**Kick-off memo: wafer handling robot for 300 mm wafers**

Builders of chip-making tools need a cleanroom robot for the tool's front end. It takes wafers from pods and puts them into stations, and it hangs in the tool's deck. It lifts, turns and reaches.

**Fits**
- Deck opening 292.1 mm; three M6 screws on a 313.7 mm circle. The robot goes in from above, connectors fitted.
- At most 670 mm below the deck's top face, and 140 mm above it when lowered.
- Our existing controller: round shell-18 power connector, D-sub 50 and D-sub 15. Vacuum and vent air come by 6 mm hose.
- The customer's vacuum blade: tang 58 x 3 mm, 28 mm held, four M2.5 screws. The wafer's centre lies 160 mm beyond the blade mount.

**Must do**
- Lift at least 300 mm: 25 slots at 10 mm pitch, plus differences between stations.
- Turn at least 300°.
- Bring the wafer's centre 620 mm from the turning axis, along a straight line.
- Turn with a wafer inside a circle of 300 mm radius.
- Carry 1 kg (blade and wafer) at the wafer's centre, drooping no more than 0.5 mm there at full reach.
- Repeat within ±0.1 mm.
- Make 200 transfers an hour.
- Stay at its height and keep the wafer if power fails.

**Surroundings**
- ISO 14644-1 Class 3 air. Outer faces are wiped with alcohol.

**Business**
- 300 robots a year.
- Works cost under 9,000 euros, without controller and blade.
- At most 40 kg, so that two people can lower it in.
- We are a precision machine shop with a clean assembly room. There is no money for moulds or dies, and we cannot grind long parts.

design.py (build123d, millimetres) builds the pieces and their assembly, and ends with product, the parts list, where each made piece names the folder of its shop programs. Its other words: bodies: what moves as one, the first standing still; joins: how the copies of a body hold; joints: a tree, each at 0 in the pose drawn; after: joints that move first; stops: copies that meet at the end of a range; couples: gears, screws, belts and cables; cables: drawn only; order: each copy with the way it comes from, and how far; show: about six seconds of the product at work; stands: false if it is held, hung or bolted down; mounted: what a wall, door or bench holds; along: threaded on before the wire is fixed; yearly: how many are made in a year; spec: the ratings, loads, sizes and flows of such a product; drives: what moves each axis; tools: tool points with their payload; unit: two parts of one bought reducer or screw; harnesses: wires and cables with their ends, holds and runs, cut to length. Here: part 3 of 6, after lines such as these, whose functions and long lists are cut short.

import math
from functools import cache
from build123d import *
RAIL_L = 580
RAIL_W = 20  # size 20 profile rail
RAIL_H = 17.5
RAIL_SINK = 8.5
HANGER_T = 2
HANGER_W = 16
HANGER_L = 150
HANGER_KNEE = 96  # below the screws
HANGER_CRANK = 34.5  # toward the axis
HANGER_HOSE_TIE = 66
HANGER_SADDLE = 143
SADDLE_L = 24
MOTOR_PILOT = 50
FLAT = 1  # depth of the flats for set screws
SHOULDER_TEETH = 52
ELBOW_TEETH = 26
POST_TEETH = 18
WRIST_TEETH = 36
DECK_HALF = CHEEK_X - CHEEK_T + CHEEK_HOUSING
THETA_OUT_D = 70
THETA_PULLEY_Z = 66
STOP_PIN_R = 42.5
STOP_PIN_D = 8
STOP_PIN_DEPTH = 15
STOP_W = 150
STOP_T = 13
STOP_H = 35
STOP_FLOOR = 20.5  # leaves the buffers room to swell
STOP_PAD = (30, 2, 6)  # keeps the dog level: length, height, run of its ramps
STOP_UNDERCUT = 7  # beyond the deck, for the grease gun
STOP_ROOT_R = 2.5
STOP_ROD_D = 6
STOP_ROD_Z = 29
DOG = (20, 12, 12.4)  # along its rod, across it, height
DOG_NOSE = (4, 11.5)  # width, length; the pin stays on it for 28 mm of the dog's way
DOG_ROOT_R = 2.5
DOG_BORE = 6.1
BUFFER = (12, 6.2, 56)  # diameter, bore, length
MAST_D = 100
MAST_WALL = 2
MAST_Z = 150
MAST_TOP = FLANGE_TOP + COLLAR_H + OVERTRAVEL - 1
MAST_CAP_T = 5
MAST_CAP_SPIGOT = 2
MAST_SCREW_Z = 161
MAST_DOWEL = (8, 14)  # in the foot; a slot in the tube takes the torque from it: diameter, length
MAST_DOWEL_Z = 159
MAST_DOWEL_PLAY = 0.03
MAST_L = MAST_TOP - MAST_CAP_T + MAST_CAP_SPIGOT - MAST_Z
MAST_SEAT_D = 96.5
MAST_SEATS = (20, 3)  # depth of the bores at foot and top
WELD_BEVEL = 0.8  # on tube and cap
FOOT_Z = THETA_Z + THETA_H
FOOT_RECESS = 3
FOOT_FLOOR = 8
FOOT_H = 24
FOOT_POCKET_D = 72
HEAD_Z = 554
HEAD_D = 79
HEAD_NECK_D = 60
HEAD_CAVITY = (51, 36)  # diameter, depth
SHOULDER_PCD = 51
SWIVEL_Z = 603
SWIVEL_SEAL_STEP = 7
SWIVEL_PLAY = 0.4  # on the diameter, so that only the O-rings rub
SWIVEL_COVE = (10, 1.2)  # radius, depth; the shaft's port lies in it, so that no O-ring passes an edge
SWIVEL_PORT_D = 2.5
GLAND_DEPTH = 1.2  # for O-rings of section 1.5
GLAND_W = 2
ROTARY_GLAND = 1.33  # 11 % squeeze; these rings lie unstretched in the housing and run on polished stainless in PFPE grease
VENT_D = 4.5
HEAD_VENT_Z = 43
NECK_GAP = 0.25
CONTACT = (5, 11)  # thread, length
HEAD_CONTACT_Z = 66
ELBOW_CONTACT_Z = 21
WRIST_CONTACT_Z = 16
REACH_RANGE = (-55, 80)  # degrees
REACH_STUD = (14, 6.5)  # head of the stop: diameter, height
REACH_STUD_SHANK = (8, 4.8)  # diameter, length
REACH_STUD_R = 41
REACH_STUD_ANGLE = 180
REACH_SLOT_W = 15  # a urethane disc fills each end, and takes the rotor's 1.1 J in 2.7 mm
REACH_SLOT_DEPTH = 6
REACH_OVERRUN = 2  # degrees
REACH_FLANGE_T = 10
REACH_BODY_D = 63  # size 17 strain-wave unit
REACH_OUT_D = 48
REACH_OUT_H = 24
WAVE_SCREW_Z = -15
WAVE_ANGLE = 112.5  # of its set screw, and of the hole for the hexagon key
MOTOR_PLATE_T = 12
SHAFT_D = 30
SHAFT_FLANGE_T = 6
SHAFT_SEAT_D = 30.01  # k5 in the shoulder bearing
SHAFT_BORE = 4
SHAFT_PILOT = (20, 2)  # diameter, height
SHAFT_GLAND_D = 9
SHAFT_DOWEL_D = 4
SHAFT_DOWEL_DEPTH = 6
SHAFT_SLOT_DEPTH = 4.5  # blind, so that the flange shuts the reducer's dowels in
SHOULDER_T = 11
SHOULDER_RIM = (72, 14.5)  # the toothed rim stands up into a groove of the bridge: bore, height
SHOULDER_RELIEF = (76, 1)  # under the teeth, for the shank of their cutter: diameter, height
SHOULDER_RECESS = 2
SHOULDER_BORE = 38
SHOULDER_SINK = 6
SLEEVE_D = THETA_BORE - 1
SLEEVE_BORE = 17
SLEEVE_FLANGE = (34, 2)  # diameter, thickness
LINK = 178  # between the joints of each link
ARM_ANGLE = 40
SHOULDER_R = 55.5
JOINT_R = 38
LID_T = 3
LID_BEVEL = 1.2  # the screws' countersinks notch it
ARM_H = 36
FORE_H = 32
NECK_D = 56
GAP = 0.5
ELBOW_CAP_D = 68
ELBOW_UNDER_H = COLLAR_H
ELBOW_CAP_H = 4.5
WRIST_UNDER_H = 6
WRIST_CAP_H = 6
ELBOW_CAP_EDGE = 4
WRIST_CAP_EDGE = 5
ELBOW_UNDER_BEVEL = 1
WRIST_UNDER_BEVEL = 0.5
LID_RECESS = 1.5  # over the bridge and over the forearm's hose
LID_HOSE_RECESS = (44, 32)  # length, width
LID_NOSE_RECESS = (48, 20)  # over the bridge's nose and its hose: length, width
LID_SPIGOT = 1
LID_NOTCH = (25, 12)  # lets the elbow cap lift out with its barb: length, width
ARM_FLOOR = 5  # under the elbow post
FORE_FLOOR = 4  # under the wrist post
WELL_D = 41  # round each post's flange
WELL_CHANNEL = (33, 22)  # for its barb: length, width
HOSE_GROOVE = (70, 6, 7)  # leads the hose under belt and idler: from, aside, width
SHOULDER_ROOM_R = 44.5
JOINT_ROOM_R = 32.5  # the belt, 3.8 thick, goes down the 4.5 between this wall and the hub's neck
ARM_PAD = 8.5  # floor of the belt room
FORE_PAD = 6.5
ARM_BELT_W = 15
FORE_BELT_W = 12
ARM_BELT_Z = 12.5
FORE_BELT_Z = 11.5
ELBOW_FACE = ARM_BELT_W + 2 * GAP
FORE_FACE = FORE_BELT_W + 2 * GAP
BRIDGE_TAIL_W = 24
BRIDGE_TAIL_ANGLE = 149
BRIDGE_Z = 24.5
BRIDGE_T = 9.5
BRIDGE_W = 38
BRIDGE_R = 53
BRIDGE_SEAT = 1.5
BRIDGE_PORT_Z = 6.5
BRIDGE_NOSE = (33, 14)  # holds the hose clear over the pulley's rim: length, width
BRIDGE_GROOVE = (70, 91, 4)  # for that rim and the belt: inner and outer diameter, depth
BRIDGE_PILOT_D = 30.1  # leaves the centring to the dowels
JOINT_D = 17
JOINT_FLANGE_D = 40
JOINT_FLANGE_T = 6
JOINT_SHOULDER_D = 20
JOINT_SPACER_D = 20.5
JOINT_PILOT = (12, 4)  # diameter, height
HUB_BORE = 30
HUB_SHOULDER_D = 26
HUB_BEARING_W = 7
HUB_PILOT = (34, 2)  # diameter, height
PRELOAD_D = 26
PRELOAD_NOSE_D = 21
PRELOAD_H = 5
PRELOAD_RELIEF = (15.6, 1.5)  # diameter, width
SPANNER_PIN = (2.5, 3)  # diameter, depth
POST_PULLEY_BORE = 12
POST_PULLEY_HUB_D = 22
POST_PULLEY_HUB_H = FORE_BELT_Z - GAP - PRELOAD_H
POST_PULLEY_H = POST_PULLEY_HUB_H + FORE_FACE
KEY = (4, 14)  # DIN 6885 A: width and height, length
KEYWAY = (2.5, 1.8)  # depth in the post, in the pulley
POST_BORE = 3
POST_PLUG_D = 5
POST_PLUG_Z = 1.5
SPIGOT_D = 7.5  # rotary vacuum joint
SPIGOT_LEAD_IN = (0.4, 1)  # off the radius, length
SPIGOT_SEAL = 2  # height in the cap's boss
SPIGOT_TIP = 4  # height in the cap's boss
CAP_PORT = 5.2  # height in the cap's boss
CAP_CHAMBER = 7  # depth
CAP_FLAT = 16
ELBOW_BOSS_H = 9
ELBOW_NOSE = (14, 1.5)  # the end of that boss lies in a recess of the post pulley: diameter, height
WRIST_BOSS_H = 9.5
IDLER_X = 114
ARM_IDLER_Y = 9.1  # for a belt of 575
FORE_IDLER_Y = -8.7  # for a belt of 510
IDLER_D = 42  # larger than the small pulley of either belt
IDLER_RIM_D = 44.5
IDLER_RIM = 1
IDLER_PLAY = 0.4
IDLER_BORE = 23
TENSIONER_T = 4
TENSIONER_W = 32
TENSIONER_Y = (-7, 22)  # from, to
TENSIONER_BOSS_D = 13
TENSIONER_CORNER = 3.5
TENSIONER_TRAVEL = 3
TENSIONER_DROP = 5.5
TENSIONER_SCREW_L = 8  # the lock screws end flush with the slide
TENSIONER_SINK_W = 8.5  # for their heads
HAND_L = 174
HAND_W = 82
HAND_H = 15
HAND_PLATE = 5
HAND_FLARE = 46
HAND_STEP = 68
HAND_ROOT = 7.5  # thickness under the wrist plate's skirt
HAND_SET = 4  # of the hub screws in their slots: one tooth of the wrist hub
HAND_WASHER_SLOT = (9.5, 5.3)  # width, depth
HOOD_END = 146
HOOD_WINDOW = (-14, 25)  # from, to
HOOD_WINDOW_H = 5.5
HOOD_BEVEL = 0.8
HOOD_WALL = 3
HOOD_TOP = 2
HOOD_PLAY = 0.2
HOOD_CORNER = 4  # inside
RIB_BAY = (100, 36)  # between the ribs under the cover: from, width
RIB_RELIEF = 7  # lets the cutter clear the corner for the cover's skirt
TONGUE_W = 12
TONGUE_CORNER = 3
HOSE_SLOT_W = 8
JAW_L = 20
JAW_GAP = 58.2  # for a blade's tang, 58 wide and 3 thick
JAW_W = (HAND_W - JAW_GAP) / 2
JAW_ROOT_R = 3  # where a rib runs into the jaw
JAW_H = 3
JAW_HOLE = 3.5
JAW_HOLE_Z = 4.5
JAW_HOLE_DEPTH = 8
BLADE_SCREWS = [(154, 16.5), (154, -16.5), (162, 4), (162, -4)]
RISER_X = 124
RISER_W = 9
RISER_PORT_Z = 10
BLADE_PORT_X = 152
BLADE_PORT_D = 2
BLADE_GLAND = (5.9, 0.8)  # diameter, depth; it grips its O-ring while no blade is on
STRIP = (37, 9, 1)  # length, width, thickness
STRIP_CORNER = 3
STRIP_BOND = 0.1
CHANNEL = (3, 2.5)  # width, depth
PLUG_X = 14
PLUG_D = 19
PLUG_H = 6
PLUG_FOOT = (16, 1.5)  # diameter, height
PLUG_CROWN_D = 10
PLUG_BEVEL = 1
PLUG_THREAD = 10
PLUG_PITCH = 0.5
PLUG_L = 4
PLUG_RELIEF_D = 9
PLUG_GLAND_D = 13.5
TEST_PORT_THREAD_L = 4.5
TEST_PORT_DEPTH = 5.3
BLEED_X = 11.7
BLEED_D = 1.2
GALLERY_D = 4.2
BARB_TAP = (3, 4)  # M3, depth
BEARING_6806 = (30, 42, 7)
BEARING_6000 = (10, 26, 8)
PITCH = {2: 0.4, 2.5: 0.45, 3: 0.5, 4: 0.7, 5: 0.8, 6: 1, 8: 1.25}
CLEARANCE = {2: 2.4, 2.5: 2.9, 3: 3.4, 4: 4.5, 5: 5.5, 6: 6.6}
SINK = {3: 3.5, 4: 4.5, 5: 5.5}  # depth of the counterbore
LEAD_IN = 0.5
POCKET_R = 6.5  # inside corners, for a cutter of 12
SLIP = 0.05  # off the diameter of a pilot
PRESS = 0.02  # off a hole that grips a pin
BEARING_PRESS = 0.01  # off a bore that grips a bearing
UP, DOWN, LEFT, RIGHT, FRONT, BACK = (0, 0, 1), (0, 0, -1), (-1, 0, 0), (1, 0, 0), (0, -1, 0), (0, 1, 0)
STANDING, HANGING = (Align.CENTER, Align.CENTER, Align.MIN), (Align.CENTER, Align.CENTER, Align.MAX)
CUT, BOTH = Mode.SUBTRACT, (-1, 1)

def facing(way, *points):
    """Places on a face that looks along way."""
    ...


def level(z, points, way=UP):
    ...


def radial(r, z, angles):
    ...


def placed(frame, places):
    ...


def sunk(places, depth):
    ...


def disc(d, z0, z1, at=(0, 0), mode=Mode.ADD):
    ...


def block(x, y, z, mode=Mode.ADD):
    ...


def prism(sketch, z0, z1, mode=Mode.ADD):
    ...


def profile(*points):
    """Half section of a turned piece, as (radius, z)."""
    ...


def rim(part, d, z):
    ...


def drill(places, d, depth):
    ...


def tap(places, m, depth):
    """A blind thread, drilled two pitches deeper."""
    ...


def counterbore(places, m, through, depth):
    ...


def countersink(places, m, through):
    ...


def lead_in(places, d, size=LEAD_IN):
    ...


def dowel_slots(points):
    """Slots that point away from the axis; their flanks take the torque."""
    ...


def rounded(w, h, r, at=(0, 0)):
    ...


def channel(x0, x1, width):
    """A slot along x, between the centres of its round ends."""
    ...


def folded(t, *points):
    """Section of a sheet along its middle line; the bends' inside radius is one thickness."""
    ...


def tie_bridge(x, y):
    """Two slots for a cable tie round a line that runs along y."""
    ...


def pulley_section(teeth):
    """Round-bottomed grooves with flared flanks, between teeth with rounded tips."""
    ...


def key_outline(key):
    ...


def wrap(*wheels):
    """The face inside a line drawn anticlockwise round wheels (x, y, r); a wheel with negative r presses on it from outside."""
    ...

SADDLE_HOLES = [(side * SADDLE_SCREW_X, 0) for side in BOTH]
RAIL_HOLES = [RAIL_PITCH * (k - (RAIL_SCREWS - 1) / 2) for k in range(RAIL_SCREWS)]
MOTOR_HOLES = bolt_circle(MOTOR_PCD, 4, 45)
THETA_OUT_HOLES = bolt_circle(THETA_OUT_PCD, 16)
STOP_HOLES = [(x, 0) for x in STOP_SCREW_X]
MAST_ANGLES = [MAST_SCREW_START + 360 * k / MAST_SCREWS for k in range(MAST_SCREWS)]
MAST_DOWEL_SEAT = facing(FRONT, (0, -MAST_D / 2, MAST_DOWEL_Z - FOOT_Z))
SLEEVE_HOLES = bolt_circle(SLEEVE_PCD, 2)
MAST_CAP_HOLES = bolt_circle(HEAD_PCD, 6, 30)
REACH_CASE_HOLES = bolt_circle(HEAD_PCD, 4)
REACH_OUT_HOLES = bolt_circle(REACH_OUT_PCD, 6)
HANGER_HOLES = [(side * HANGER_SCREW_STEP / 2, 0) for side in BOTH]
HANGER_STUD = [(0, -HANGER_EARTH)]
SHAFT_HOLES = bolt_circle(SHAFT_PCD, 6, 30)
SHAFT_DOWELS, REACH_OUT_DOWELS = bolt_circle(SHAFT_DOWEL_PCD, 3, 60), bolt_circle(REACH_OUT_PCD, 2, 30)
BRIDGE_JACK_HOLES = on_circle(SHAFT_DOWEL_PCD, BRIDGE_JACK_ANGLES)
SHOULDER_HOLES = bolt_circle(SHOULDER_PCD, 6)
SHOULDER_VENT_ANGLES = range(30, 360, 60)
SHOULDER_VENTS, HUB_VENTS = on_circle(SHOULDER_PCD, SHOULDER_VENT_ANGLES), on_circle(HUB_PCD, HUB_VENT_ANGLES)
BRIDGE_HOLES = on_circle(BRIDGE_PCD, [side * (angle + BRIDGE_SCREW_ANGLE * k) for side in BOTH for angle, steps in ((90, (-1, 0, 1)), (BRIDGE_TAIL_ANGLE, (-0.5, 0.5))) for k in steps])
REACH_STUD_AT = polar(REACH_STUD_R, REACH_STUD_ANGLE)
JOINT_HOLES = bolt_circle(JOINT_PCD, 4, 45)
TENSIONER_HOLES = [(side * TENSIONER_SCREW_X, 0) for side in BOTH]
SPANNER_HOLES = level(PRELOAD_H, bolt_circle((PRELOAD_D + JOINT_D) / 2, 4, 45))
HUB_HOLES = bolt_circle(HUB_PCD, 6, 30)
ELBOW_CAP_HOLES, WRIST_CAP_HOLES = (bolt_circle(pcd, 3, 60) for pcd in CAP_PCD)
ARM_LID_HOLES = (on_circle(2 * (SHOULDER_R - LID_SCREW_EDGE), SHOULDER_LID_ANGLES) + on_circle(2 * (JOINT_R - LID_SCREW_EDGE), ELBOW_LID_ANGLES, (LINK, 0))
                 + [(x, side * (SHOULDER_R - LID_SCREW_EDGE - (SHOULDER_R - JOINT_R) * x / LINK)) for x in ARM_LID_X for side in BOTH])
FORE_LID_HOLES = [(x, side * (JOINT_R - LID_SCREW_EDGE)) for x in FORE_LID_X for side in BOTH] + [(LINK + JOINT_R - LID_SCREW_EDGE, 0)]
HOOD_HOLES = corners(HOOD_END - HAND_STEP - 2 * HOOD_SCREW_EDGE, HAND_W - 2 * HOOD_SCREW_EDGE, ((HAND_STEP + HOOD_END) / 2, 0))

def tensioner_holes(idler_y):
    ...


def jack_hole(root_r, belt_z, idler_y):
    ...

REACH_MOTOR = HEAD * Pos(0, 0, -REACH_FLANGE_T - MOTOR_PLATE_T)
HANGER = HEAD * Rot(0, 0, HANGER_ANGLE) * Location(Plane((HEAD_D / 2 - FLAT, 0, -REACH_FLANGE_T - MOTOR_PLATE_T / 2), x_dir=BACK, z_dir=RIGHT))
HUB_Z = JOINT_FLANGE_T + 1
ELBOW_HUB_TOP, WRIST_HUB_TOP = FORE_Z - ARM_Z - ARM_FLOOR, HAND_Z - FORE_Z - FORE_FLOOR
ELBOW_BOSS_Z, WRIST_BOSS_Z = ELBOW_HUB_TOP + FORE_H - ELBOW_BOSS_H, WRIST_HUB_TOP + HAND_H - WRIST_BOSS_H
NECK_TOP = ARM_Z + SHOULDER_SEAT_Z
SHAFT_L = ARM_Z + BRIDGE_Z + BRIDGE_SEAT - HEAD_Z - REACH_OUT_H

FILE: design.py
STOP_ROD, DOG_EYE = facing(RIGHT, (STOP_W / 2, 0, STOP_ROD_Z)), facing(RIGHT, (DOG[0] / 2, 0, STOP_ROD_Z))
STOP_BAY = DOG[0] + 2 * BUFFER[2]
STOP_ROD_LOCKS = level(STOP_H, [(side * (STOP_W + STOP_BAY) / 4, 0) for side in BOTH])


def make_rotation_stop():
    """Its ears hold the rod on which the dog lies between two urethane buffers; a set screw in each locks it."""
    end, ear, (pad_l, pad_h, ramp) = STOP_W / 2, STOP_BAY / 2, STOP_PAD
    roots = [(DECK_HALF, STOP_UNDERCUT), (ear, STOP_FLOOR)]
    with BuildPart() as stop:
        with BuildSketch(Plane.XZ) as side:
            Polygon((0, 0), (DECK_HALF, 0), roots[0], (end, STOP_UNDERCUT), (end, STOP_H), (ear, STOP_H), roots[1],
                    (pad_l / 2 + ramp, STOP_FLOOR), (pad_l / 2, STOP_FLOOR + pad_h), (0, STOP_FLOOR + pad_h), align=None)
            fillet([side.vertices().sort_by_distance((*root, 0))[0] for root in roots], STOP_ROOT_R)
            mirror(about=Plane.YZ)
        extrude(amount=STOP_T / 2, both=True)
        drill(STOP_ROD, STOP_ROD_D, STOP_W)
        drill(STOP_ROD_LOCKS, 3, STOP_H - STOP_ROD_Z)
        tap(level(0, STOP_HOLES, DOWN), 5, 9.5)
    return stop.part


def make_stop_dog():
    """The mast's stop pin meets either side of its nose."""
    (long, wide, high), (nose_w, nose_l) = DOG, DOG_NOSE
    with BuildPart() as dog:
        with BuildSketch(Plane.XY.offset(STOP_H)) as plan:
            Rectangle(long, wide)
            Rectangle(nose_w, wide / 2 + nose_l, align=(Align.CENTER, Align.MIN))
            fillet(plan.vertices().sort_by_distance((0, 0, 0))[:2], DOG_ROOT_R)
        extrude(amount=-high)
        drill(DOG_EYE, DOG_BORE, long)
    return dog.part

# ---------------------------------------------------------------- mast

def make_mast_foot():
    spigot, wall = MAST_SEAT_D - SLIP, (MAST_D - FOOT_POCKET_D) / 2
    with BuildPart() as foot:
        disc(MAST_D, -FOOT_RECESS, MAST_Z - FOOT_Z)
        disc(spigot, 0, FOOT_H)
        chamfer(rim(foot, spigot, FOOT_H), 1)
        disc(THETA_OUT_D, -FOOT_RECESS, 0, mode=CUT)
        disc(FOOT_POCKET_D, FOOT_FLOOR, FOOT_H, mode=CUT)
        disc(SLEEVE_D, 0, FOOT_FLOOR, mode=CUT)
        lead_in([Pos(0, 0, FOOT_FLOOR)], SLEEVE_D)
        drill(level(FOOT_FLOOR, SLEEVE_HOLES), 3, FOOT_FLOOR)
        drill(level(FOOT_FLOOR, THETA_OUT_HOLES), CLEARANCE[3], FOOT_FLOOR)
        drill(radial(MAST_D / 2, MAST_SCREW_Z - FOOT_Z, MAST_ANGLES), 4, wall + 1)
        drill(MAST_DOWEL_SEAT, MAST_DOWEL[0] - PRESS, wall + 1)
        drill(level(-FOOT_RECESS, [(0, STOP_PIN_R)], DOWN), STOP_PIN_D - PRESS, STOP_PIN_DEPTH + 1)
    return foot.part


SLEEVE_END = THETA_PULLEY_Z - 2 - FOOT_Z - FOOT_FLOOR


def make_cable_sleeve():
    """Turns with the mast and keeps the lines off the reducer's fast input shaft."""
    flange_d, flange_t = SLEEVE_FLANGE
    with BuildPart() as sleeve:
        disc(SLEEVE_D - 2 * SLIP, -FOOT_FLOOR, 0)
        disc(SLEEVE_D - GAP, SLEEVE_END, 0)
        disc(flange_d, 0, flange_t)
        disc(SLEEVE_BORE, SLEEVE_END, flange_t, mode=CUT)
        fillet(rim(sleeve, SLEEVE_BORE, flange_t), flange_t)
        fillet(rim(sleeve, SLEEVE_BORE, SLEEVE_END), 0.8)
        drill(level(flange_t, SLEEVE_HOLES), CLEARANCE[3], flange_t)
    return sleeve.part


MAST_SLOT = (MAST_DOWEL[0] + MAST_DOWEL_PLAY, MAST_DOWEL_Z - MAST_Z + GAP)  # width, height of its round end's centre


def make_mast_tube():
    with BuildPart() as tube:
        disc(MAST_D, 0, MAST_L)
        chamfer(rim(tube, MAST_D, MAST_L), WELD_BEVEL)
        disc(MAST_D - 2 * MAST_WALL, 0, MAST_L, mode=CUT)
        disc(MAST_SEAT_D, 0, MAST_SEATS[0], mode=CUT)
        disc(MAST_SEAT_D, MAST_L - MAST_SEATS[1], MAST_L, mode=CUT)
        drill(radial(MAST_D / 2 + 1, MAST_SCREW_Z - MAST_Z, MAST_ANGLES), CLEARANCE[4], 2 * MAST_WALL)
        with BuildSketch(Plane.XZ):
            SlotCenterToCenter(2 * MAST_SLOT[1], MAST_SLOT[0], rotation=90)
        extrude(amount=MAST_D / 2, mode=CUT)
    return tube.part


def make_mast_cap():
    """Its bore, its seat for the head and its holes are machined after welding, true to the tube."""
    with BuildPart() as cap:
        disc(MAST_D, MAST_CAP_SPIGOT, MAST_CAP_T)
        chamfer(rim(cap, MAST_D, MAST_CAP_SPIGOT), WELD_BEVEL)
        disc(MAST_SEAT_D - SLIP, 0, MAST_CAP_SPIGOT)
        disc(HEAD_NECK_D, 0, MAST_CAP_T, mode=CUT)
        countersink(level(MAST_CAP_T, MAST_CAP_HOLES), 4, MAST_CAP_T)
        disc(REACH_STUD_SHANK[0], 0, MAST_CAP_T, REACH_STUD_AT, CUT)
    return cap.part


def make_reach_stud():
    (head_d, head_h), shank_d, shank_l = REACH_STUD, REACH_STUD_SHANK[0] + 2 * PRESS, REACH_STUD_SHANK[1]
    with BuildPart() as stud:
        disc(head_d, 0, head_h)
        disc(shank_d, -shank_l, 0)
        chamfer(rim(stud, head_d, head_h) + rim(stud, shank_d, -shank_l), LEAD_IN)
    return stud.part


HEAD_SHOULDER, HEAD_H = MAST_TOP - MAST_CAP_T - HEAD_Z, NECK_TOP - HEAD_Z
HEAD_PORT = facing(RIGHT, (HEAD_D / 2 - GAP, 0, SWIVEL_Z - HEAD_Z))
HEAD_VENTS, HEAD_CONTACT = radial(HEAD_D / 2, HEAD_VENT_Z, SHOULDER_VENT_ANGLES), radial(HEAD_NECK_D / 2, HEAD_CONTACT_Z, [0])
HEAD_GLANDS = [SWIVEL_Z - HEAD_Z + side * SWIVEL_SEAL_STEP for side in BOTH]


def make_mast_head():
    """Carries the reach drive below and the shoulder pulley above; its bore is the shoulder's rotary vacuum joint."""
    bore, (_, seat_d, seat_h), (cavity_d, roof) = SHAFT_D + SWIVEL_PLAY, BEARING_6806, HEAD_CAVITY
    with BuildPart() as head:
        disc(HEAD_D, 0, HEAD_SHOULDER)
        disc(HEAD_NECK_D - SLIP, 0, HEAD_H)
        disc(bore, 0, HEAD_H, mode=CUT)
        disc(REACH_BODY_D, 0, REACH_OUT_H, mode=CUT)
        disc(cavity_d, 0, roof, mode=CUT)
        for z in HEAD_GLANDS:
            groove(SHAFT_D, SHAFT_D + 2 * ROTARY_GLAND, z, GLAND_W)
        drill([Pos(0, 0, HEAD_H)], seat_d, seat_h)
        drill([Pos(0, 0, HEAD_H)], SHOULDER_BORE, seat_h + 1)
        lead_in([Pos(0, 0, HEAD_H)], seat_d)
        tap(level(0, REACH_CASE_HOLES, DOWN), 4, 9.5)
        tap(level(HEAD_SHOULDER, MAST_CAP_HOLES) + level(HEAD_H, SHOULDER_HOLES), 4, 8.5)
        drill(level(HEAD_H, SHOULDER_VENTS), VENT_D, HEAD_H - HEAD_VENT_Z + VENT_D / 2 + GAP)
        drill(HEAD_VENTS, VENT_D - GAP, (HEAD_D - SHOULDER_PCD) / 2)
        drill(HEAD_CONTACT, CONTACT[0], HEAD_NECK_D / 2)
        drill(sunk(HEAD_PORT, -1), 10, 1)
        drill(HEAD_PORT, SWIVEL_PORT_D, (HEAD_D - bore) / 2)
        drill(HEAD_PORT, *BARB_TAP)
    return head.part


WAVE_ACCESS = radial(HEAD_D / 2, WAVE_SCREW_Z + REACH_FLANGE_T + MOTOR_PLATE_T, [WAVE_ANGLE])


def make_motor_plate():
    with BuildPart() as plate:
        disc(HEAD_D, 0, MOTOR_PLATE_T)
        disc(MOTOR_PILOT, 0, MOTOR_PLATE_T, mode=CUT)
        drill(level(MOTOR_PLATE_T, REACH_CASE_HOLES), CLEARANCE[4], MOTOR_PLATE_T)
        drill(level(MOTOR_PLATE_T, MOTOR_HOLES), 4, MOTOR_PLATE_T)
        drill(WAVE_ACCESS, CLEARANCE[4], HEAD_D / 2)
        seat = REACH_MOTOR.inverse() * HANGER
        with Locations(seat):
            Box(HEAD_D, MOTOR_PLATE_T, 2 * FLAT, align=STANDING, mode=CUT)
        tap(placed(seat, level(0, HANGER_HOLES)), 3, 7)
    return plate.part


HANGER_LINE = [(MOTOR_PLATE_T / 2 - GAP, HANGER_T / 2), (-HANGER_KNEE, HANGER_T / 2),
               (-HANGER_KNEE - HANGER_CRANK, HANGER_T / 2 - HANGER_CRANK), (HANGER_L - 2 * HANGER_SADDLE, HANGER_T / 2 - HANGER_CRANK)]


def hanger_foot():
    with BuildSketch() as foot:
        RectangleRounded(SADDLE_L + 2 * HANGER_T, 2 * (HANGER_L - HANGER_SADDLE), 2)
        with Locations(*SADDLE_HOLES):
            Circle(CLEARANCE[3] / 2, mode=CUT)
    return foot.sketch


def make_cable_hanger():
    """Turns with the mast and holds the lines on its axis under the reach motor, so that they only twist on their way down."""
    with BuildPart() as hanger:
        extrude(Plane.YZ * folded(HANGER_T, *HANGER_LINE), amount=HANGER_W / 2, both=True)
        prism(Pos(0, -HANGER_SADDLE) * hanger_foot(), -HANGER_CRANK, HANGER_T - HANGER_CRANK)
        prism(tie_bridge(0, -HANGER_HOSE_TIE), 0, HANGER_T, CUT)
        drill(level(HANGER_T, HANGER_HOLES), CLEARANCE[3], HANGER_T)
        countersink(level(0, HANGER_STUD, DOWN), 3, HANGER_T)
    return hanger.part


def groove(root_d, outer_d, z, width):
    revolve(profile((root_d / 2, z - width / 2), (outer_d / 2, z - width / 2), (outer_d / 2, z + width / 2), (root_d / 2, z + width / 2)), Axis.Z, mode=CUT)


SHAFT_PORT_Z = SWIVEL_Z - HEAD_Z - REACH_OUT_H


def make_inner_shaft():
    cove_r, cove_depth = SWIVEL_COVE
    with BuildPart() as shaft:
        disc(REACH_OUT_D, 0, SHAFT_FLANGE_T)
        disc(SHAFT_SEAT_D, 0, HEAD_H - REACH_OUT_H)
        disc(SHAFT_D - SLIP, 0, SHAFT_L)  # leads bearing and bridge on
        with Locations((0, 0, HEAD_H - REACH_OUT_H)):
            Cone(SHAFT_SEAT_D / 2, (SHAFT_D - SLIP) / 2, 2 * LEAD_IN, align=STANDING)
        disc(SHAFT_PILOT[0] - SLIP, -SHAFT_PILOT[1], 0)  # centres it in the reducer's output
        chamfer(rim(shaft, SHAFT_D - SLIP, SHAFT_L), LEAD_IN)
        with Locations((0, 0, SHAFT_PORT_Z)):
            Torus(SHAFT_D / 2 - cove_depth + cove_r, cove_r, mode=CUT)
        disc(SHAFT_BORE, SHAFT_PORT_Z - SHAFT_BORE / 2, SHAFT_L, mode=CUT)
        disc(SHAFT_GLAND_D, SHAFT_L - GLAND_DEPTH, SHAFT_L, mode=CUT)
        drill(radial(SHAFT_D / 2, SHAFT_PORT_Z, [90]), SWIVEL_PORT_D, SHAFT_D / 2)
        drill(level(SHAFT_FLANGE_T, REACH_OUT_HOLES), CLEARANCE[4], SHAFT_FLANGE_T)
        tap(level(SHAFT_L, SHAFT_HOLES), 4, 10.5)
        drill(level(SHAFT_L, SHAFT_DOWELS), SHAFT_DOWEL_D - PRESS, SHAFT_DOWEL_DEPTH + 1)
        prism(dowel_slots(REACH_OUT_DOWELS), 0, SHAFT_SLOT_DEPTH, CUT)
    return shaft.part


def make_shoulder_pulley():
    with BuildPart() as pulley:
        prism(pulley_section(SHOULDER_TEETH), SHOULDER_RELIEF[1] - SHOULDER_RECESS, SHOULDER_RIM[1])
        disc(SHOULDER_RELIEF[0], -SHOULDER_RECESS, 0)
        disc(SHOULDER_RIM[0], SHOULDER_T, SHOULDER_RIM[1], mode=CUT)
        disc(HEAD_NECK_D, -SHOULDER_RECESS, 0, mode=CUT)
        disc(SHOULDER_BORE, 0, SHOULDER_T, mode=CUT)  # its edge holds the bearing's outer ring
        counterbore(level(SHOULDER_T, SHOULDER_HOLES), 4, SHOULDER_T, SHOULDER_SINK)
        drill(level(SHOULDER_T, SHOULDER_VENTS), VENT_D, SHOULDER_T)
    return pulley.part


# ---------------------------------------------------------------- arm

def tensioner_slots(idler_y, width):
    with BuildSketch() as slots:
        with Locations(*tensioner_holes(idler_y)):
            SlotCenterToCenter(TENSIONER_TRAVEL, width, rotation=90)
    return slots.sketch


def lock_screw_z(belt_z):
    return belt_z - TENSIONER_DROP + TENSIONER_T - TENSIONER_SCREW_L


def tensioner_plan(play=0, travel=0):
    near, far = TENSIONER_Y
    return rounded(TENSIONER_W + play, far - near + travel, TENSIONER_CORNER, (0, (near + far) / 2))


def link_tub(root_r, room_r, height, floor, pad, belt_z, idler_y, lid_holes):
    """What both links share: the tub, and in its floor the well for the post at its far end."""
    top, (channel_l, channel_w) = height - LID_T, WELL_CHANNEL
    groove_x, groove_y, groove_w = HOSE_GROOVE
    prism(wrap((0, 0, root_r), (LINK, 0, JOINT_R)), 0, top)
    prism(wrap((0, 0, room_r), (LINK, 0, JOINT_ROOM_R)), pad, top, CUT)
    disc(WELL_D, floor, pad, (LINK, 0), CUT)
    prism(channel(LINK - channel_l, LINK, channel_w), floor, pad, CUT)
    prism(Pos(0, -math.copysign(groove_y, idler_y)) * channel(groove_x, LINK, groove_w), floor, pad, CUT)
    disc(JOINT_PILOT[0], 0, floor, (LINK, 0), CUT)
    drill(placed(Pos(LINK, 0), level(floor, JOINT_HOLES)), CLEARANCE[4], floor)
    prism(Location((IDLER_X, idler_y), 180 * (idler_y < 0)) * tensioner_plan(GAP, TENSIONER_TRAVEL), belt_z - TENSIONER_DROP, pad, CUT)
    prism(tensioner_slots(idler_y, CLEARANCE[4]), 0, pad, CUT)
    prism(tensioner_slots(idler_y, TENSIONER_SINK_W), 0, lock_screw_z(belt_z), CUT)
    drill(jack_hole(root_r, belt_z, idler_y), 4, JOINT_R / 2)
    tap(level(top, lid_holes), 2, 6)


def bridge_plan(r, play):
    """Two wide legs across the arm carry its torque, and two tails its droop."""
    with BuildSketch() as plan:
        Rectangle(BRIDGE_W + play, 2 * SHOULDER_R)
        for side in BOTH:
            Rectangle(SHOULDER_R, BRIDGE_TAIL_W + play, rotation=side * BRIDGE_TAIL_ANGLE, align=(Align.MIN, Align.CENTER))
        Circle(r, mode=Mode.INTERSECT)
        fillet(plan.vertices().sort_by_distance((0, 0, 0))[:3], POCKET_R)
        fillet(plan.vertices().sort_by_distance((0, 0, 0))[-8:], 4 - play)
        Rectangle(BRIDGE_NOSE[0], BRIDGE_NOSE[1] + play, align=(Align.MIN, Align.CENTER))
        fillet(plan.vertices().sort_by_distance((BRIDGE_W / 2, 0, 0))[:2], POCKET_R)
    return plan.sketch


REACH_SLOT_SPARE = REACH_OVERRUN + 2 * math.degrees(math.asin((REACH_STUD[0] + REACH_SLOT_W) / (4 * REACH_STUD_R)))
REACH_SLOT_ENDS = [REACH_STUD_ANGLE - ARM_ANGLE + end + side * REACH_SLOT_SPARE for side, end in zip(BOTH, REACH_RANGE)]


def make_upper_arm():
    with BuildPart() as arm:
        link_tub(SHOULDER_R, SHOULDER_ROOM_R, ARM_H, ARM_FLOOR, ARM_PAD, ARM_BELT_Z, ARM_IDLER_Y, ARM_LID_HOLES)
        disc(HEAD_NECK_D + 2 * NECK_GAP, 0, ARM_H, mode=CUT)
        prism(bridge_plan(BRIDGE_R, GAP), BRIDGE_Z, ARM_H, CUT)
        tap(level(BRIDGE_Z, BRIDGE_HOLES), 3, 8)
        with BuildSketch():  # the buffers in the ends of this groove meet the reach stud
            with BuildLine(mode=Mode.PRIVATE) as track:
                CenterArc((0, 0), REACH_STUD_R, REACH_SLOT_ENDS[0], REACH_SLOT_ENDS[1] - REACH_SLOT_ENDS[0])
            SlotArc(track.edge(), REACH_SLOT_W)
        extrude(amount=REACH_SLOT_DEPTH, mode=CUT)
    return arm.part


def make_forearm():
    with BuildPart() as arm:
        link_tub(JOINT_R, JOINT_ROOM_R, FORE_H, FORE_FLOOR, FORE_PAD, FORE_BELT_Z, FORE_IDLER_Y, FORE_LID_HOLES)
        disc(HUB_PILOT[0], 0, FORE_H, mode=CUT)
        counterbore(level(FORE_PAD, HUB_HOLES), 4, FORE_PAD, FORE_PAD - FORE_FLOOR)
        drill(level(FORE_PAD, HUB_VENTS), VENT_D, FORE_PAD)
    return arm.part


def make_upper_arm_lid():
    with BuildPart() as lid:
        prism(wrap((0, 0, SHOULDER_R), (LINK, 0, JOINT_R)), 0, LID_T)
        chamfer(lid.edges().group_by(Axis.Z)[-1], LID_BEVEL)
        disc(NECK_D + 2 * NECK_GAP, 0, LID_T, (LINK, 0), CUT)
        prism(bridge_plan(BRIDGE_R, GAP), 0, LID_RECESS, CUT)
        prism(channel(0, *LID_NOSE_RECESS), 0, LID_RECESS, CUT)
        countersink(level(LID_T, ARM_LID_HOLES), 2, LID_T)
    return lid.part


def make_forearm_lid():
    """Its spigot fits the tub, so that the elbow cap runs true on the post's seal."""
    spigot_r = JOINT_ROOM_R - SLIP / 2
    with BuildPart() as lid:
        prism(wrap((0, 0, JOINT_R), (LINK, 0, JOINT_R)), 0, LID_T)
        chamfer(lid.edges().group_by(Axis.Z)[-1], LID_BEVEL)
        prism(wrap((0, 0, spigot_r), (LINK, 0, spigot_r)), -LID_SPIGOT, 0)
        disc(NECK_D + 2 * NECK_GAP, -LID_SPIGOT, LID_T, (LINK, 0), CUT)
        disc(HUB_PILOT[0], -LID_SPIGOT, LID_T, mode=CUT)
        prism(channel(0, *LID_HOSE_RECESS), -LID_SPIGOT, LID_RECESS, CUT)
        prism(channel(0, *LID_NOTCH), -LID_SPIGOT, LID_T, CUT)
        drill(level(LID_T, ELBOW_CAP_HOLES), 2.5, LID_T + LID_SPIGOT)
        countersink(level(LID_T, FORE_LID_HOLES), 2, LID_T)
    return lid.part


BRIDGE_PORT = facing(RIGHT, (BRIDGE_NOSE[0], 0, BRIDGE_PORT_Z))


def make_shoulder_bridge():
    """Takes torque and vacuum from the inner shaft, over the shoulder pulley, to the upper arm."""
    with BuildPart() as bridge:
        prism(bridge_plan(BRIDGE_R - SLIP / 2, 0), 0, BRIDGE_T)
        groove(*BRIDGE_GROOVE[:2], 0, 2 * BRIDGE_GROOVE[2])
        disc(BRIDGE_PILOT_D, 0, BRIDGE_SEAT, mode=CUT)
        disc(SHAFT_BORE, 0, BRIDGE_PORT_Z + GAP, mode=CUT)
        drill(BRIDGE_PORT, 3 - PITCH[3], BRIDGE_NOSE[0])
        drill(BRIDGE_PORT, *BARB_TAP)
        countersink(level(BRIDGE_T, SHAFT_HOLES), 4, BRIDGE_T)
        prism(dowel_slots(SHAFT_DOWELS), 0, BRIDGE_T, CUT)
        drill(level(BRIDGE_T, BRIDGE_JACK_HOLES), 3, BRIDGE_T)
        counterbore(level(BRIDGE_T, BRIDGE_HOLES), 3, BRIDGE_T, SINK[3])
    return bridge.part


POST_PORT = facing(RIGHT, (JOINT_FLANGE_D / 2 - FLAT, 0, JOINT_FLANGE_T / 2))
KEY_FLOOR = POST_PULLEY_BORE / 2 - KEYWAY[0]
KEY_SEAT = Location(Plane((KEY_FLOOR, 0, ELBOW_HUB_TOP + PRELOAD_H + GAP + KEY[0] / 2), x_dir=UP, z_dir=RIGHT))


def joint_post(hub_top, boss_z, pulley_seat=False):
    """Hollow axle of a joint: vacuum enters at the flange and leaves by the sealed spigot on top."""
    (pilot_d, pilot_h), (relief_d, relief_w), tip = JOINT_PILOT, PRELOAD_RELIEF, boss_z + SPIGOT_TIP
    with BuildPart() as axle:
        disc(JOINT_FLANGE_D, 0, JOINT_FLANGE_T)
        disc(pilot_d - SLIP, GAP - pilot_h, 0)
        disc(JOINT_SHOULDER_D, 0, HUB_Z)
        disc(JOINT_D, 0, hub_top + PRELOAD_H)  # ends in M17x1
        disc(SPIGOT_D, 0, tip - SPIGOT_LEAD_IN[1])
        with Locations((0, 0, tip)):
            Cone(SPIGOT_D / 2, SPIGOT_D / 2 - SPIGOT_LEAD_IN[0], SPIGOT_LEAD_IN[1], align=HANGING)
        if pulley_seat:
            disc(POST_PULLEY_BORE - PRESS, 0, boss_z - GAP)
            extrude(KEY_SEAT * key_outline(KEY), amount=KEY[0], mode=CUT)
        chamfer(rim(axle, JOINT_D, hub_top + PRELOAD_H), LEAD_IN)
        groove(relief_d, JOINT_D + 1, hub_top - relief_w / 2, relief_w)
        block((JOINT_FLANGE_D / 2 - FLAT, JOINT_FLANGE_D), (-JOINT_FLANGE_D / 2, JOINT_FLANGE_D / 2), (0, JOINT_FLANGE_T), CUT)
        disc(POST_BORE, -pilot_h, tip, mode=CUT)
        disc(GALLERY_D, -pilot_h, hub_top, mode=CUT)
        disc(POST_PLUG_D, -pilot_h, POST_PLUG_Z, mode=CUT)
        drill(POST_PORT, 3 - PITCH[3], JOINT_FLANGE_D / 2 - FLAT)
        drill(POST_PORT, *BARB_TAP)
        drill(level(JOINT_FLANGE_T, JOINT_HOLES), 4, JOINT_FLANGE_T)
    return axle.part


def make_elbow_post():
    return joint_post(ELBOW_HUB_TOP, ELBOW_BOSS_Z, pulley_seat=True)


def make_wrist_post():
    return joint_post(WRIST_HUB_TOP, WRIST_BOSS_Z)


def joint_hub(teeth, height, face, contact_z, vented=False):
    """Pulley, bearing housing and the neck that shows between two links."""
    with BuildPart() as hub:
        prism(pulley_section(teeth), 0, face)
        disc(NECK_D, face, height)
        disc(HUB_PILOT[0] - SLIP, height, height + HUB_PILOT[1])
        disc(HUB_SHOULDER_D, 0, height, mode=CUT)
        disc(HUB_BORE - BEARING_PRESS, 0, HUB_BEARING_W, mode=CUT)
        disc(HUB_BORE - BEARING_PRESS, height - HUB_BEARING_W, height + HUB_PILOT[1], mode=CUT)
        lead_in(facing(DOWN, (0, 0, 0)) + facing(UP, (0, 0, height + HUB_PILOT[1])), HUB_BORE - BEARING_PRESS)
        tap(level(height, HUB_HOLES), 4, 9.5)
        drill(radial(NECK_D / 2, contact_z, [0]), CONTACT[0], NECK_D / 2)
        if vented:
            drill(level(height, HUB_VENTS), VENT_D, height - face)
    return hub.part


def make_elbow_hub():
    return joint_hub(ELBOW_TEETH, ELBOW_HUB_TOP - HUB_Z, ELBOW_FACE, ELBOW_CONTACT_Z, vented=True)


def make_wrist_hub():
    return joint_hub(WRIST_TEETH, WRIST_HUB_TOP - HUB_Z, FORE_FACE, WRIST_CONTACT_Z)


def bearing_spacer(hub_top):
    """Matched at assembly to the web of its hub, so that the pair of bearings gets its own preload."""
    length = hub_top - HUB_Z - 2 * HUB_BEARING_W
    with BuildPart() as spacer:
        disc(JOINT_SPACER_D, 0, length)
        disc(JOINT_D + 0.1, 0, length, mode=CUT)
    return spacer.part


def make_elbow_spacer():
    return bearing_spacer(ELBOW_HUB_TOP)


def make_wrist_spacer():
    return bearing_spacer(WRIST_HUB_TOP)


def make_preload_nut():
    with BuildPart() as nut:
        disc(PRELOAD_NOSE_D, 0, GAP)  # bears on the inner ring only
        disc(PRELOAD_D, GAP, PRELOAD_H)
        disc(JOINT_D, 0, PRELOAD_H, mode=CUT)  # M17x1, set with thread locker
        drill(SPANNER_HOLES, *SPANNER_PIN)
    return nut.part


def make_post_pulley():
    top, (nose_d, nose_h) = POST_PULLEY_H, ELBOW_NOSE
    with BuildPart() as pulley:
        prism(pulley_section(POST_TEETH), POST_PULLEY_HUB_H, top)
        disc(POST_PULLEY_HUB_D, 0, POST_PULLEY_HUB_H)
        disc(POST_PULLEY_BORE, 0, top, mode=CUT)
        disc(nose_d + 3, top - nose_h, top, mode=CUT)
        block((0, POST_PULLEY_BORE / 2 + KEYWAY[1]), (-KEY[0] / 2, KEY[0] / 2), (0, top), CUT)
        drill(radial(POST_PULLEY_HUB_D / 2 + 1, POST_PULLEY_HUB_H / 2, [0]), 3, POST_PULLEY_HUB_D / 2)
    return pulley.part


def idler_seat_z(belt_w):
    """Puts the bearing in the middle of the belt."""
    return TENSIONER_DROP + (belt_w - BEARING_6000[2]) / 2


def tensioner_h(belt_w):
    return idler_seat_z(belt_w) + BEARING_6000[2] - GAP


def tensioner(belt_w):
    """Carries the idler on its journal and covers the slots in the floor; the jack screw bears on its far edge."""
    with BuildPart() as slide:
        prism(tensioner_plan(), 0, TENSIONER_T)
        disc(TENSIONER_BOSS_D, 0, idler_seat_z(belt_w))
        disc(BEARING_6000[0] - BEARING_PRESS, 0, tensioner_h(belt_w))
        disc(4, 0, tensioner_h(belt_w), mode=CUT)  # M4
        drill(level(TENSIONER_T, TENSIONER_HOLES), 4, TENSIONER_T)
    return slide.part


def make_tensioner():
    return tensioner(ARM_BELT_W)


def make_fore_tensioner():
    return tensioner(FORE_BELT_W)


def idler(belt_w):
    """Runs on the belt's back; its rims keep the belt on the pulleys. It is fitted seat down, and hangs on its bearing by the shoulder."""
    top, (_, seat_d, seat_h) = belt_w + IDLER_RIM, BEARING_6000
    with BuildPart() as roller:
        disc(IDLER_RIM_D, -IDLER_RIM, top)
        groove(IDLER_D, IDLER_RIM_D + 1, belt_w / 2, belt_w + IDLER_PLAY)
        disc(IDLER_BORE, -IDLER_RIM, top, mode=CUT)
        disc(seat_d - BEARING_PRESS, (belt_w - seat_h) / 2, top, mode=CUT)
        lead_in([Pos(0, 0, top)], seat_d - BEARING_PRESS)
    return roller.part


def make_idler():
    return idler(ARM_BELT_W)


def make_fore_idler():
    return idler(FORE_BELT_W)


def under_cap(d, height, edge):
    """Backs the link's floor under a joint post."""
    with BuildPart() as cap:
        disc(d, -height, 0)
        chamfer(rim(cap, d, -height), edge)
        countersink(level(-height, JOINT_HOLES, DOWN), 4, height)
    return cap.part


def make_elbow_under_cap():
    return under_cap(ELBOW_CAP_D, ELBOW_UNDER_H, ELBOW_UNDER_BEVEL)


def make_wrist_under_cap():
    return under_cap(2 * JOINT_R, WRIST_UNDER_H, WRIST_UNDER_BEVEL)


def cap_port(boss_h):
    return facing(RIGHT, (CAP_FLAT, 0, CAP_PORT - boss_h))


def swivel_boss(boss_h):
    """The turning half of a rotary vacuum joint, under a joint's cap."""
    disc(HUB_PILOT[0] - 2 * SLIP, -boss_h, 0)
    block((CAP_FLAT, JOINT_R), (-JOINT_R, JOINT_R), (-boss_h, 0), CUT)
    disc(SPIGOT_D + SWIVEL_PLAY, -boss_h, CAP_CHAMBER - boss_h, mode=CUT)
    groove(SPIGOT_D, SPIGOT_D + 2 * ROTARY_GLAND, SPIGOT_SEAL - boss_h, GLAND_W)
    drill(cap_port(boss_h), 3 - PITCH[3], CAP_FLAT)
    drill(cap_port(boss_h), *BARB_TAP)

def make_elbow_cap():
    with BuildPart() as cap:
        disc(ELBOW_CAP_D, 0, ELBOW_CAP_H)
        fillet(rim(cap, ELBOW_CAP_D, ELBOW_CAP_H), ELBOW_CAP_EDGE)
        swivel_boss(ELBOW_BOSS_H)
        groove(ELBOW_NOSE[0], ELBOW_CAP_D, -ELBOW_BOSS_H, 2 * ELBOW_NOSE[1])
        countersink(level(ELBOW_CAP_H, ELBOW_CAP_HOLES), 2.5, ELBOW_CAP_H)
    return cap.part


def make_wrist_cap():
    with BuildPart() as cap:
        disc(2 * JOINT_R, 0, WRIST_CAP_H)
        fillet(rim(cap, 2 * JOINT_R, WRIST_CAP_H), WRIST_CAP_EDGE)
        swivel_boss(WRIST_BOSS_H)
        countersink(level(WRIST_CAP_H, WRIST_CAP_HOLES), 2.5, WRIST_CAP_H)
        test_port = level(WRIST_CAP_H, [(PLUG_X, 0)])  # for the leak test
        drill(test_port, PLUG_THREAD - PLUG_PITCH, TEST_PORT_DEPTH)
        drill(test_port, PLUG_THREAD, TEST_PORT_THREAD_L)
        drill(test_port, PLUG_GLAND_D, GLAND_DEPTH)
        disc(BLEED_D, CAP_PORT - WRIST_BOSS_H, WRIST_CAP_H, (BLEED_X, 0), CUT)
    return cap.part


def make_test_plug():
    (foot_d, foot_h), shoulder = PLUG_FOOT, PLUG_H - PLUG_BEVEL
    with BuildPart() as plug:
        disc(foot_d, 0, foot_h)
        disc(PLUG_D, foot_h, shoulder)
        chamfer(rim(plug, PLUG_D, shoulder), PLUG_BEVEL)
        with Locations((0, 0, shoulder)):
            Cone(PLUG_CROWN_D / 2, PLUG_CROWN_D / 2 - PLUG_BEVEL, PLUG_BEVEL, align=STANDING)
        disc(PLUG_RELIEF_D, -GLAND_DEPTH, 0)
        disc(PLUG_THREAD, -PLUG_L, -GLAND_DEPTH)
        chamfer(rim(plug, PLUG_THREAD, -PLUG_L), LEAD_IN)
    return plug.part


# ---------------------------------------------------------------- hand

RISER_PORT, RISER_PLUG = (facing(way, (RISER_X + way[0] * RISER_W / 2, 0, RISER_PORT_Z)) for way in (LEFT, RIGHT))
JAW_HOLES = facing(RIGHT, *[(HAND_L, side * (HAND_W - JAW_W) / 2, JAW_HOLE_Z) for side in BOTH])
BLADE_PORT = level(HAND_PLATE, [(BLADE_PORT_X, 0)])
STRIP_X = (RISER_X + BLADE_PORT_X) / 2
HAND_SCREW_Z = HAND_H - HOOD_TOP - HAND_WASHER_SLOT[1]


def tongue_plan(play):
    """The cover's tongue lies over the hose slot"""
    tip, root, half = JOINT_R + play, HAND_STEP + play, TONGUE_W / 2 - play
    with BuildSketch() as plan:
        Polygon((tip, -half), (root, -half), (root, -TONGUE_W), (root + 1, -TONGUE_W), (root + 1, TONGUE_W), (root, TONGUE_W), (root, half), (tip, half), align=None)
        fillet(plan.vertices().sort_by_distance((root, 0, 0))[:2], TONGUE_CORNER + play)
    return plan.sketch


def hood_room(play):
    """Plan of the cover's inside, which is open toward the wrist"""
    with BuildSketch() as plan:
        with Locations((HAND_STEP, 0)):
            Rectangle(HOOD_END - HOOD_WALL - play - HAND_STEP, HAND_W - 2 * (HOOD_WALL + play), align=(Align.MIN, Align.CENTER))
        fillet(plan.vertices().group_by(Axis.X)[-1], HOOD_CORNER)
    return plan.sketch


def wrist_plan(r, front):
    with BuildSketch() as plan:
        Circle(r)
        Rectangle(front, 2 * r, align=(Align.MIN, Align.CENTER))
    return plan.sketch


RIB_END, RIB_SIDE = HOOD_END - HOOD_WALL - HOOD_CORNER - 1, HAND_W / 2 - HOOD_WALL - HOOD_PLAY


def jaws_plan():
    """Each jaw runs back under the cover into its rib."""
    inner, outer, heel = JAW_GAP / 2, HAND_W / 2, HAND_L - JAW_L
    with BuildSketch() as plan:
        Polygon((RIB_END, inner), (HAND_L, inner), (HAND_L, outer), (heel, outer), (heel, RIB_SIDE), (RIB_END, RIB_SIDE), align=None)
        fillet(plan.vertices().sort_by_distance((heel, RIB_SIDE, 0))[0], JAW_ROOT_R)
        mirror(about=Plane.XZ)
    return plan.sketch


def hub_slots(width):
    """They let the hand be set along its line of travel once the belt is tight"""
    with BuildSketch() as slots:
        with Locations(*[Location((x, y), math.degrees(math.atan2(y, x))) for x, y in HUB_HOLES]):
            SlotCenterToCenter(HAND_SET, width, rotation=90)
    return slots.sketch


def make_hand():
    half, rib_top, (bay_x, bay_w) = HAND_W / 2, HAND_H - HOOD_TOP, RIB_BAY
    core_r, jaw_top = JOINT_R - HOOD_WALL - HOOD_PLAY, HAND_PLATE + JAW_H
    with BuildPart() as hand:
        with BuildSketch():
            with BuildLine():
                Polyline((0, -JOINT_R), (HAND_FLARE, -JOINT_R), (HAND_STEP, -half), (HAND_L, -half), (HAND_L, half), (HAND_STEP, half), (HAND_FLARE, JOINT_R), (0, JOINT_R))
                ThreePointArc((0, JOINT_R), (-JOINT_R, 0), (0, -JOINT_R))
            make_face()
        extrude(amount=HAND_H)
        block((-JOINT_R, JOINT_R), (-half, half), (HAND_ROOT, HAND_H), CUT)
        prism(wrist_plan(core_r, JOINT_R), HAND_ROOT, rib_top)  # the root keeps its depth inside the wrist plate
        drill(level(rib_top, [(JOINT_R - RIB_RELIEF / 2, side * core_r) for side in BOTH]), RIB_RELIEF, rib_top - HAND_ROOT)
        block((HAND_STEP, HAND_L), (-half, half), (HAND_PLATE, HAND_H), CUT)
        prism(hood_room(HOOD_PLAY), HAND_PLATE, rib_top)  # two ribs carry the blade's moment back to the wrist
        prism(rounded(HAND_L - bay_x, bay_w, POCKET_R, ((HAND_L + bay_x) / 2, 0)), HAND_PLATE, rib_top, CUT)
        drill(level(rib_top, [(HAND_STEP + RIB_RELIEF / 2, side * (half - HOOD_WALL - HOOD_PLAY)) for side in BOTH]), RIB_RELIEF, rib_top - HAND_PLATE)
        block((0, bay_x), (-HOSE_SLOT_W / 2, HOSE_SLOT_W / 2), (HAND_ROOT, HAND_H), CUT)
        prism(tongue_plan(0), rib_top, HAND_H, CUT)
        prism(jaws_plan(), HAND_PLATE, jaw_top)
        drill(level(rib_top, [(HOOD_END - HOOD_WALL - HOOD_PLAY, side * (JAW_GAP - RIB_RELIEF) / 2) for side in BOTH]), RIB_RELIEF, rib_top - HAND_PLATE)
        with BuildSketch(Plane.YZ.offset(HOOD_END)):  # leads the tang in
            with Locations((0, jaw_top)):
                Trapezoid(JAW_GAP + 2 * LEAD_IN, LEAD_IN, 45, rotation=180, align=(Align.CENTER, Align.MIN))
        extrude(amount=HAND_L - HOOD_END, mode=CUT)
        drill(JAW_HOLES, JAW_HOLE, JAW_HOLE_DEPTH)
        disc(HUB_PILOT[0], 0, rib_top, mode=CUT)
        prism(hub_slots(CLEARANCE[4]), 0, rib_top, CUT)
        prism(hub_slots(HAND_WASHER_SLOT[0]), HAND_SCREW_Z, rib_top, CUT)
        tap(level(rib_top, WRIST_CAP_HOLES), 2.5, 7)
        tap(level(rib_top, HOOD_HOLES), 2, 7)
        drill(level(HAND_PLATE, BLADE_SCREWS), 2.5, HAND_PLATE)
        # vacuum goes down the riser, along a channel in the underside, and up to the blade
        prism(rounded(RISER_W, RISER_W, 1, (RISER_X, 0)), HAND_PLATE, rib_top)
        prism(strip_plan(STRIP_BOND, STRIP_X), 0, STRIP[2], CUT)
        prism(channel(RISER_X, BLADE_PORT_X, CHANNEL[0]), 0, CHANNEL[1], CUT)
        disc(BLADE_PORT_D, 0, RISER_PORT_Z, (RISER_X, 0), CUT)
        drill(RISER_PLUG, 3, RISER_W)  # tapped through from the open end, and plugged there
        drill(BLADE_PORT, BLADE_PORT_D, HAND_PLATE)
        drill(BLADE_PORT, *BLADE_GLAND)
    return hand.part


def make_wrist_plate():
    """Covers the hand's root and its screws; the cap holds it down."""
    height = HAND_H - HAND_ROOT
    with BuildPart() as plate:
        prism(wrist_plan(JOINT_R, JOINT_R - HOOD_PLAY), HOOD_PLAY, height)
        prism(wrist_plan(JOINT_R - HOOD_WALL, JOINT_R), 0, height - HOOD_TOP, CUT)
        disc(HUB_PILOT[0], 0, height, mode=CUT)
        block((0, JOINT_R), (-HOSE_SLOT_W / 2, HOSE_SLOT_W / 2), (0, height), CUT)
        drill(level(height, WRIST_CAP_HOLES), CLEARANCE[2.5], HOOD_TOP)
    return plate.part


def make_hand_cover():
    """Lies on the hand's ribs; its skirt ends just clear of the plate."""
    half, height = HAND_W / 2, HAND_H - HAND_PLATE
    with BuildPart() as hood:
        block((HAND_STEP + HOOD_PLAY, HOOD_END), (-half, half), (HOOD_PLAY, height))
        chamfer(hood.edges().group_by(Axis.Z)[-1].sort_by(Axis.X)[1:], HOOD_BEVEL)
        prism(hood_room(0), 0, height - HOOD_TOP, CUT)
        block((HOOD_END - HOOD_WALL, HOOD_END), HOOD_WINDOW, (0, HOOD_WINDOW_H), CUT)
        for side in BOTH:
            block((RIB_END, HOOD_END), (side * (JAW_GAP / 2 - HOOD_PLAY), side * (half - HOOD_WALL)), (0, JAW_H + HOOD_PLAY), CUT)
        prism(tongue_plan(HOOD_PLAY), height - HOOD_TOP, height)
        countersink(level(height, HOOD_HOLES), 2, HOOD_TOP)
    return hood.part


def strip_plan(play, x=0):
    return rounded(STRIP[0] + 2 * play, STRIP[1] + 2 * play, STRIP_CORNER + play, (x, 0))


def make_channel_strip():
    with BuildPart() as strip:
        prism(strip_plan(0), 0, STRIP[2])
    return strip.part


# ---------------------------------------------------------------- bought units

def guide_rail():
    with BuildPart() as rail:
        Box(RAIL_L, RAIL_W, RAIL_H, align=STANDING)
        with BuildSketch(Plane.YZ):
            with Locations(*[(side * (RAIL_W / 2 + 1.5), 10) for side in BOTH]):
                Circle(3.5)
        extrude(amount=RAIL_L / 2, both=True, mode=CUT)
        holes = level(RAIL_H, [(x, 0) for x in RAIL_HOLES])
        drill(holes, 6, RAIL_H)
        drill(holes, 9.5, RAIL_SINK)
    return rail.part


def grease_nipple(place):
    with Locations(place):
        Cylinder(4, 3, align=STANDING)
        Cylinder(2.2, 6, align=STANDING)
    with Locations(place * Pos(0, 0, 6)):
        Cone(3.2, 2, 3.5, align=STANDING)
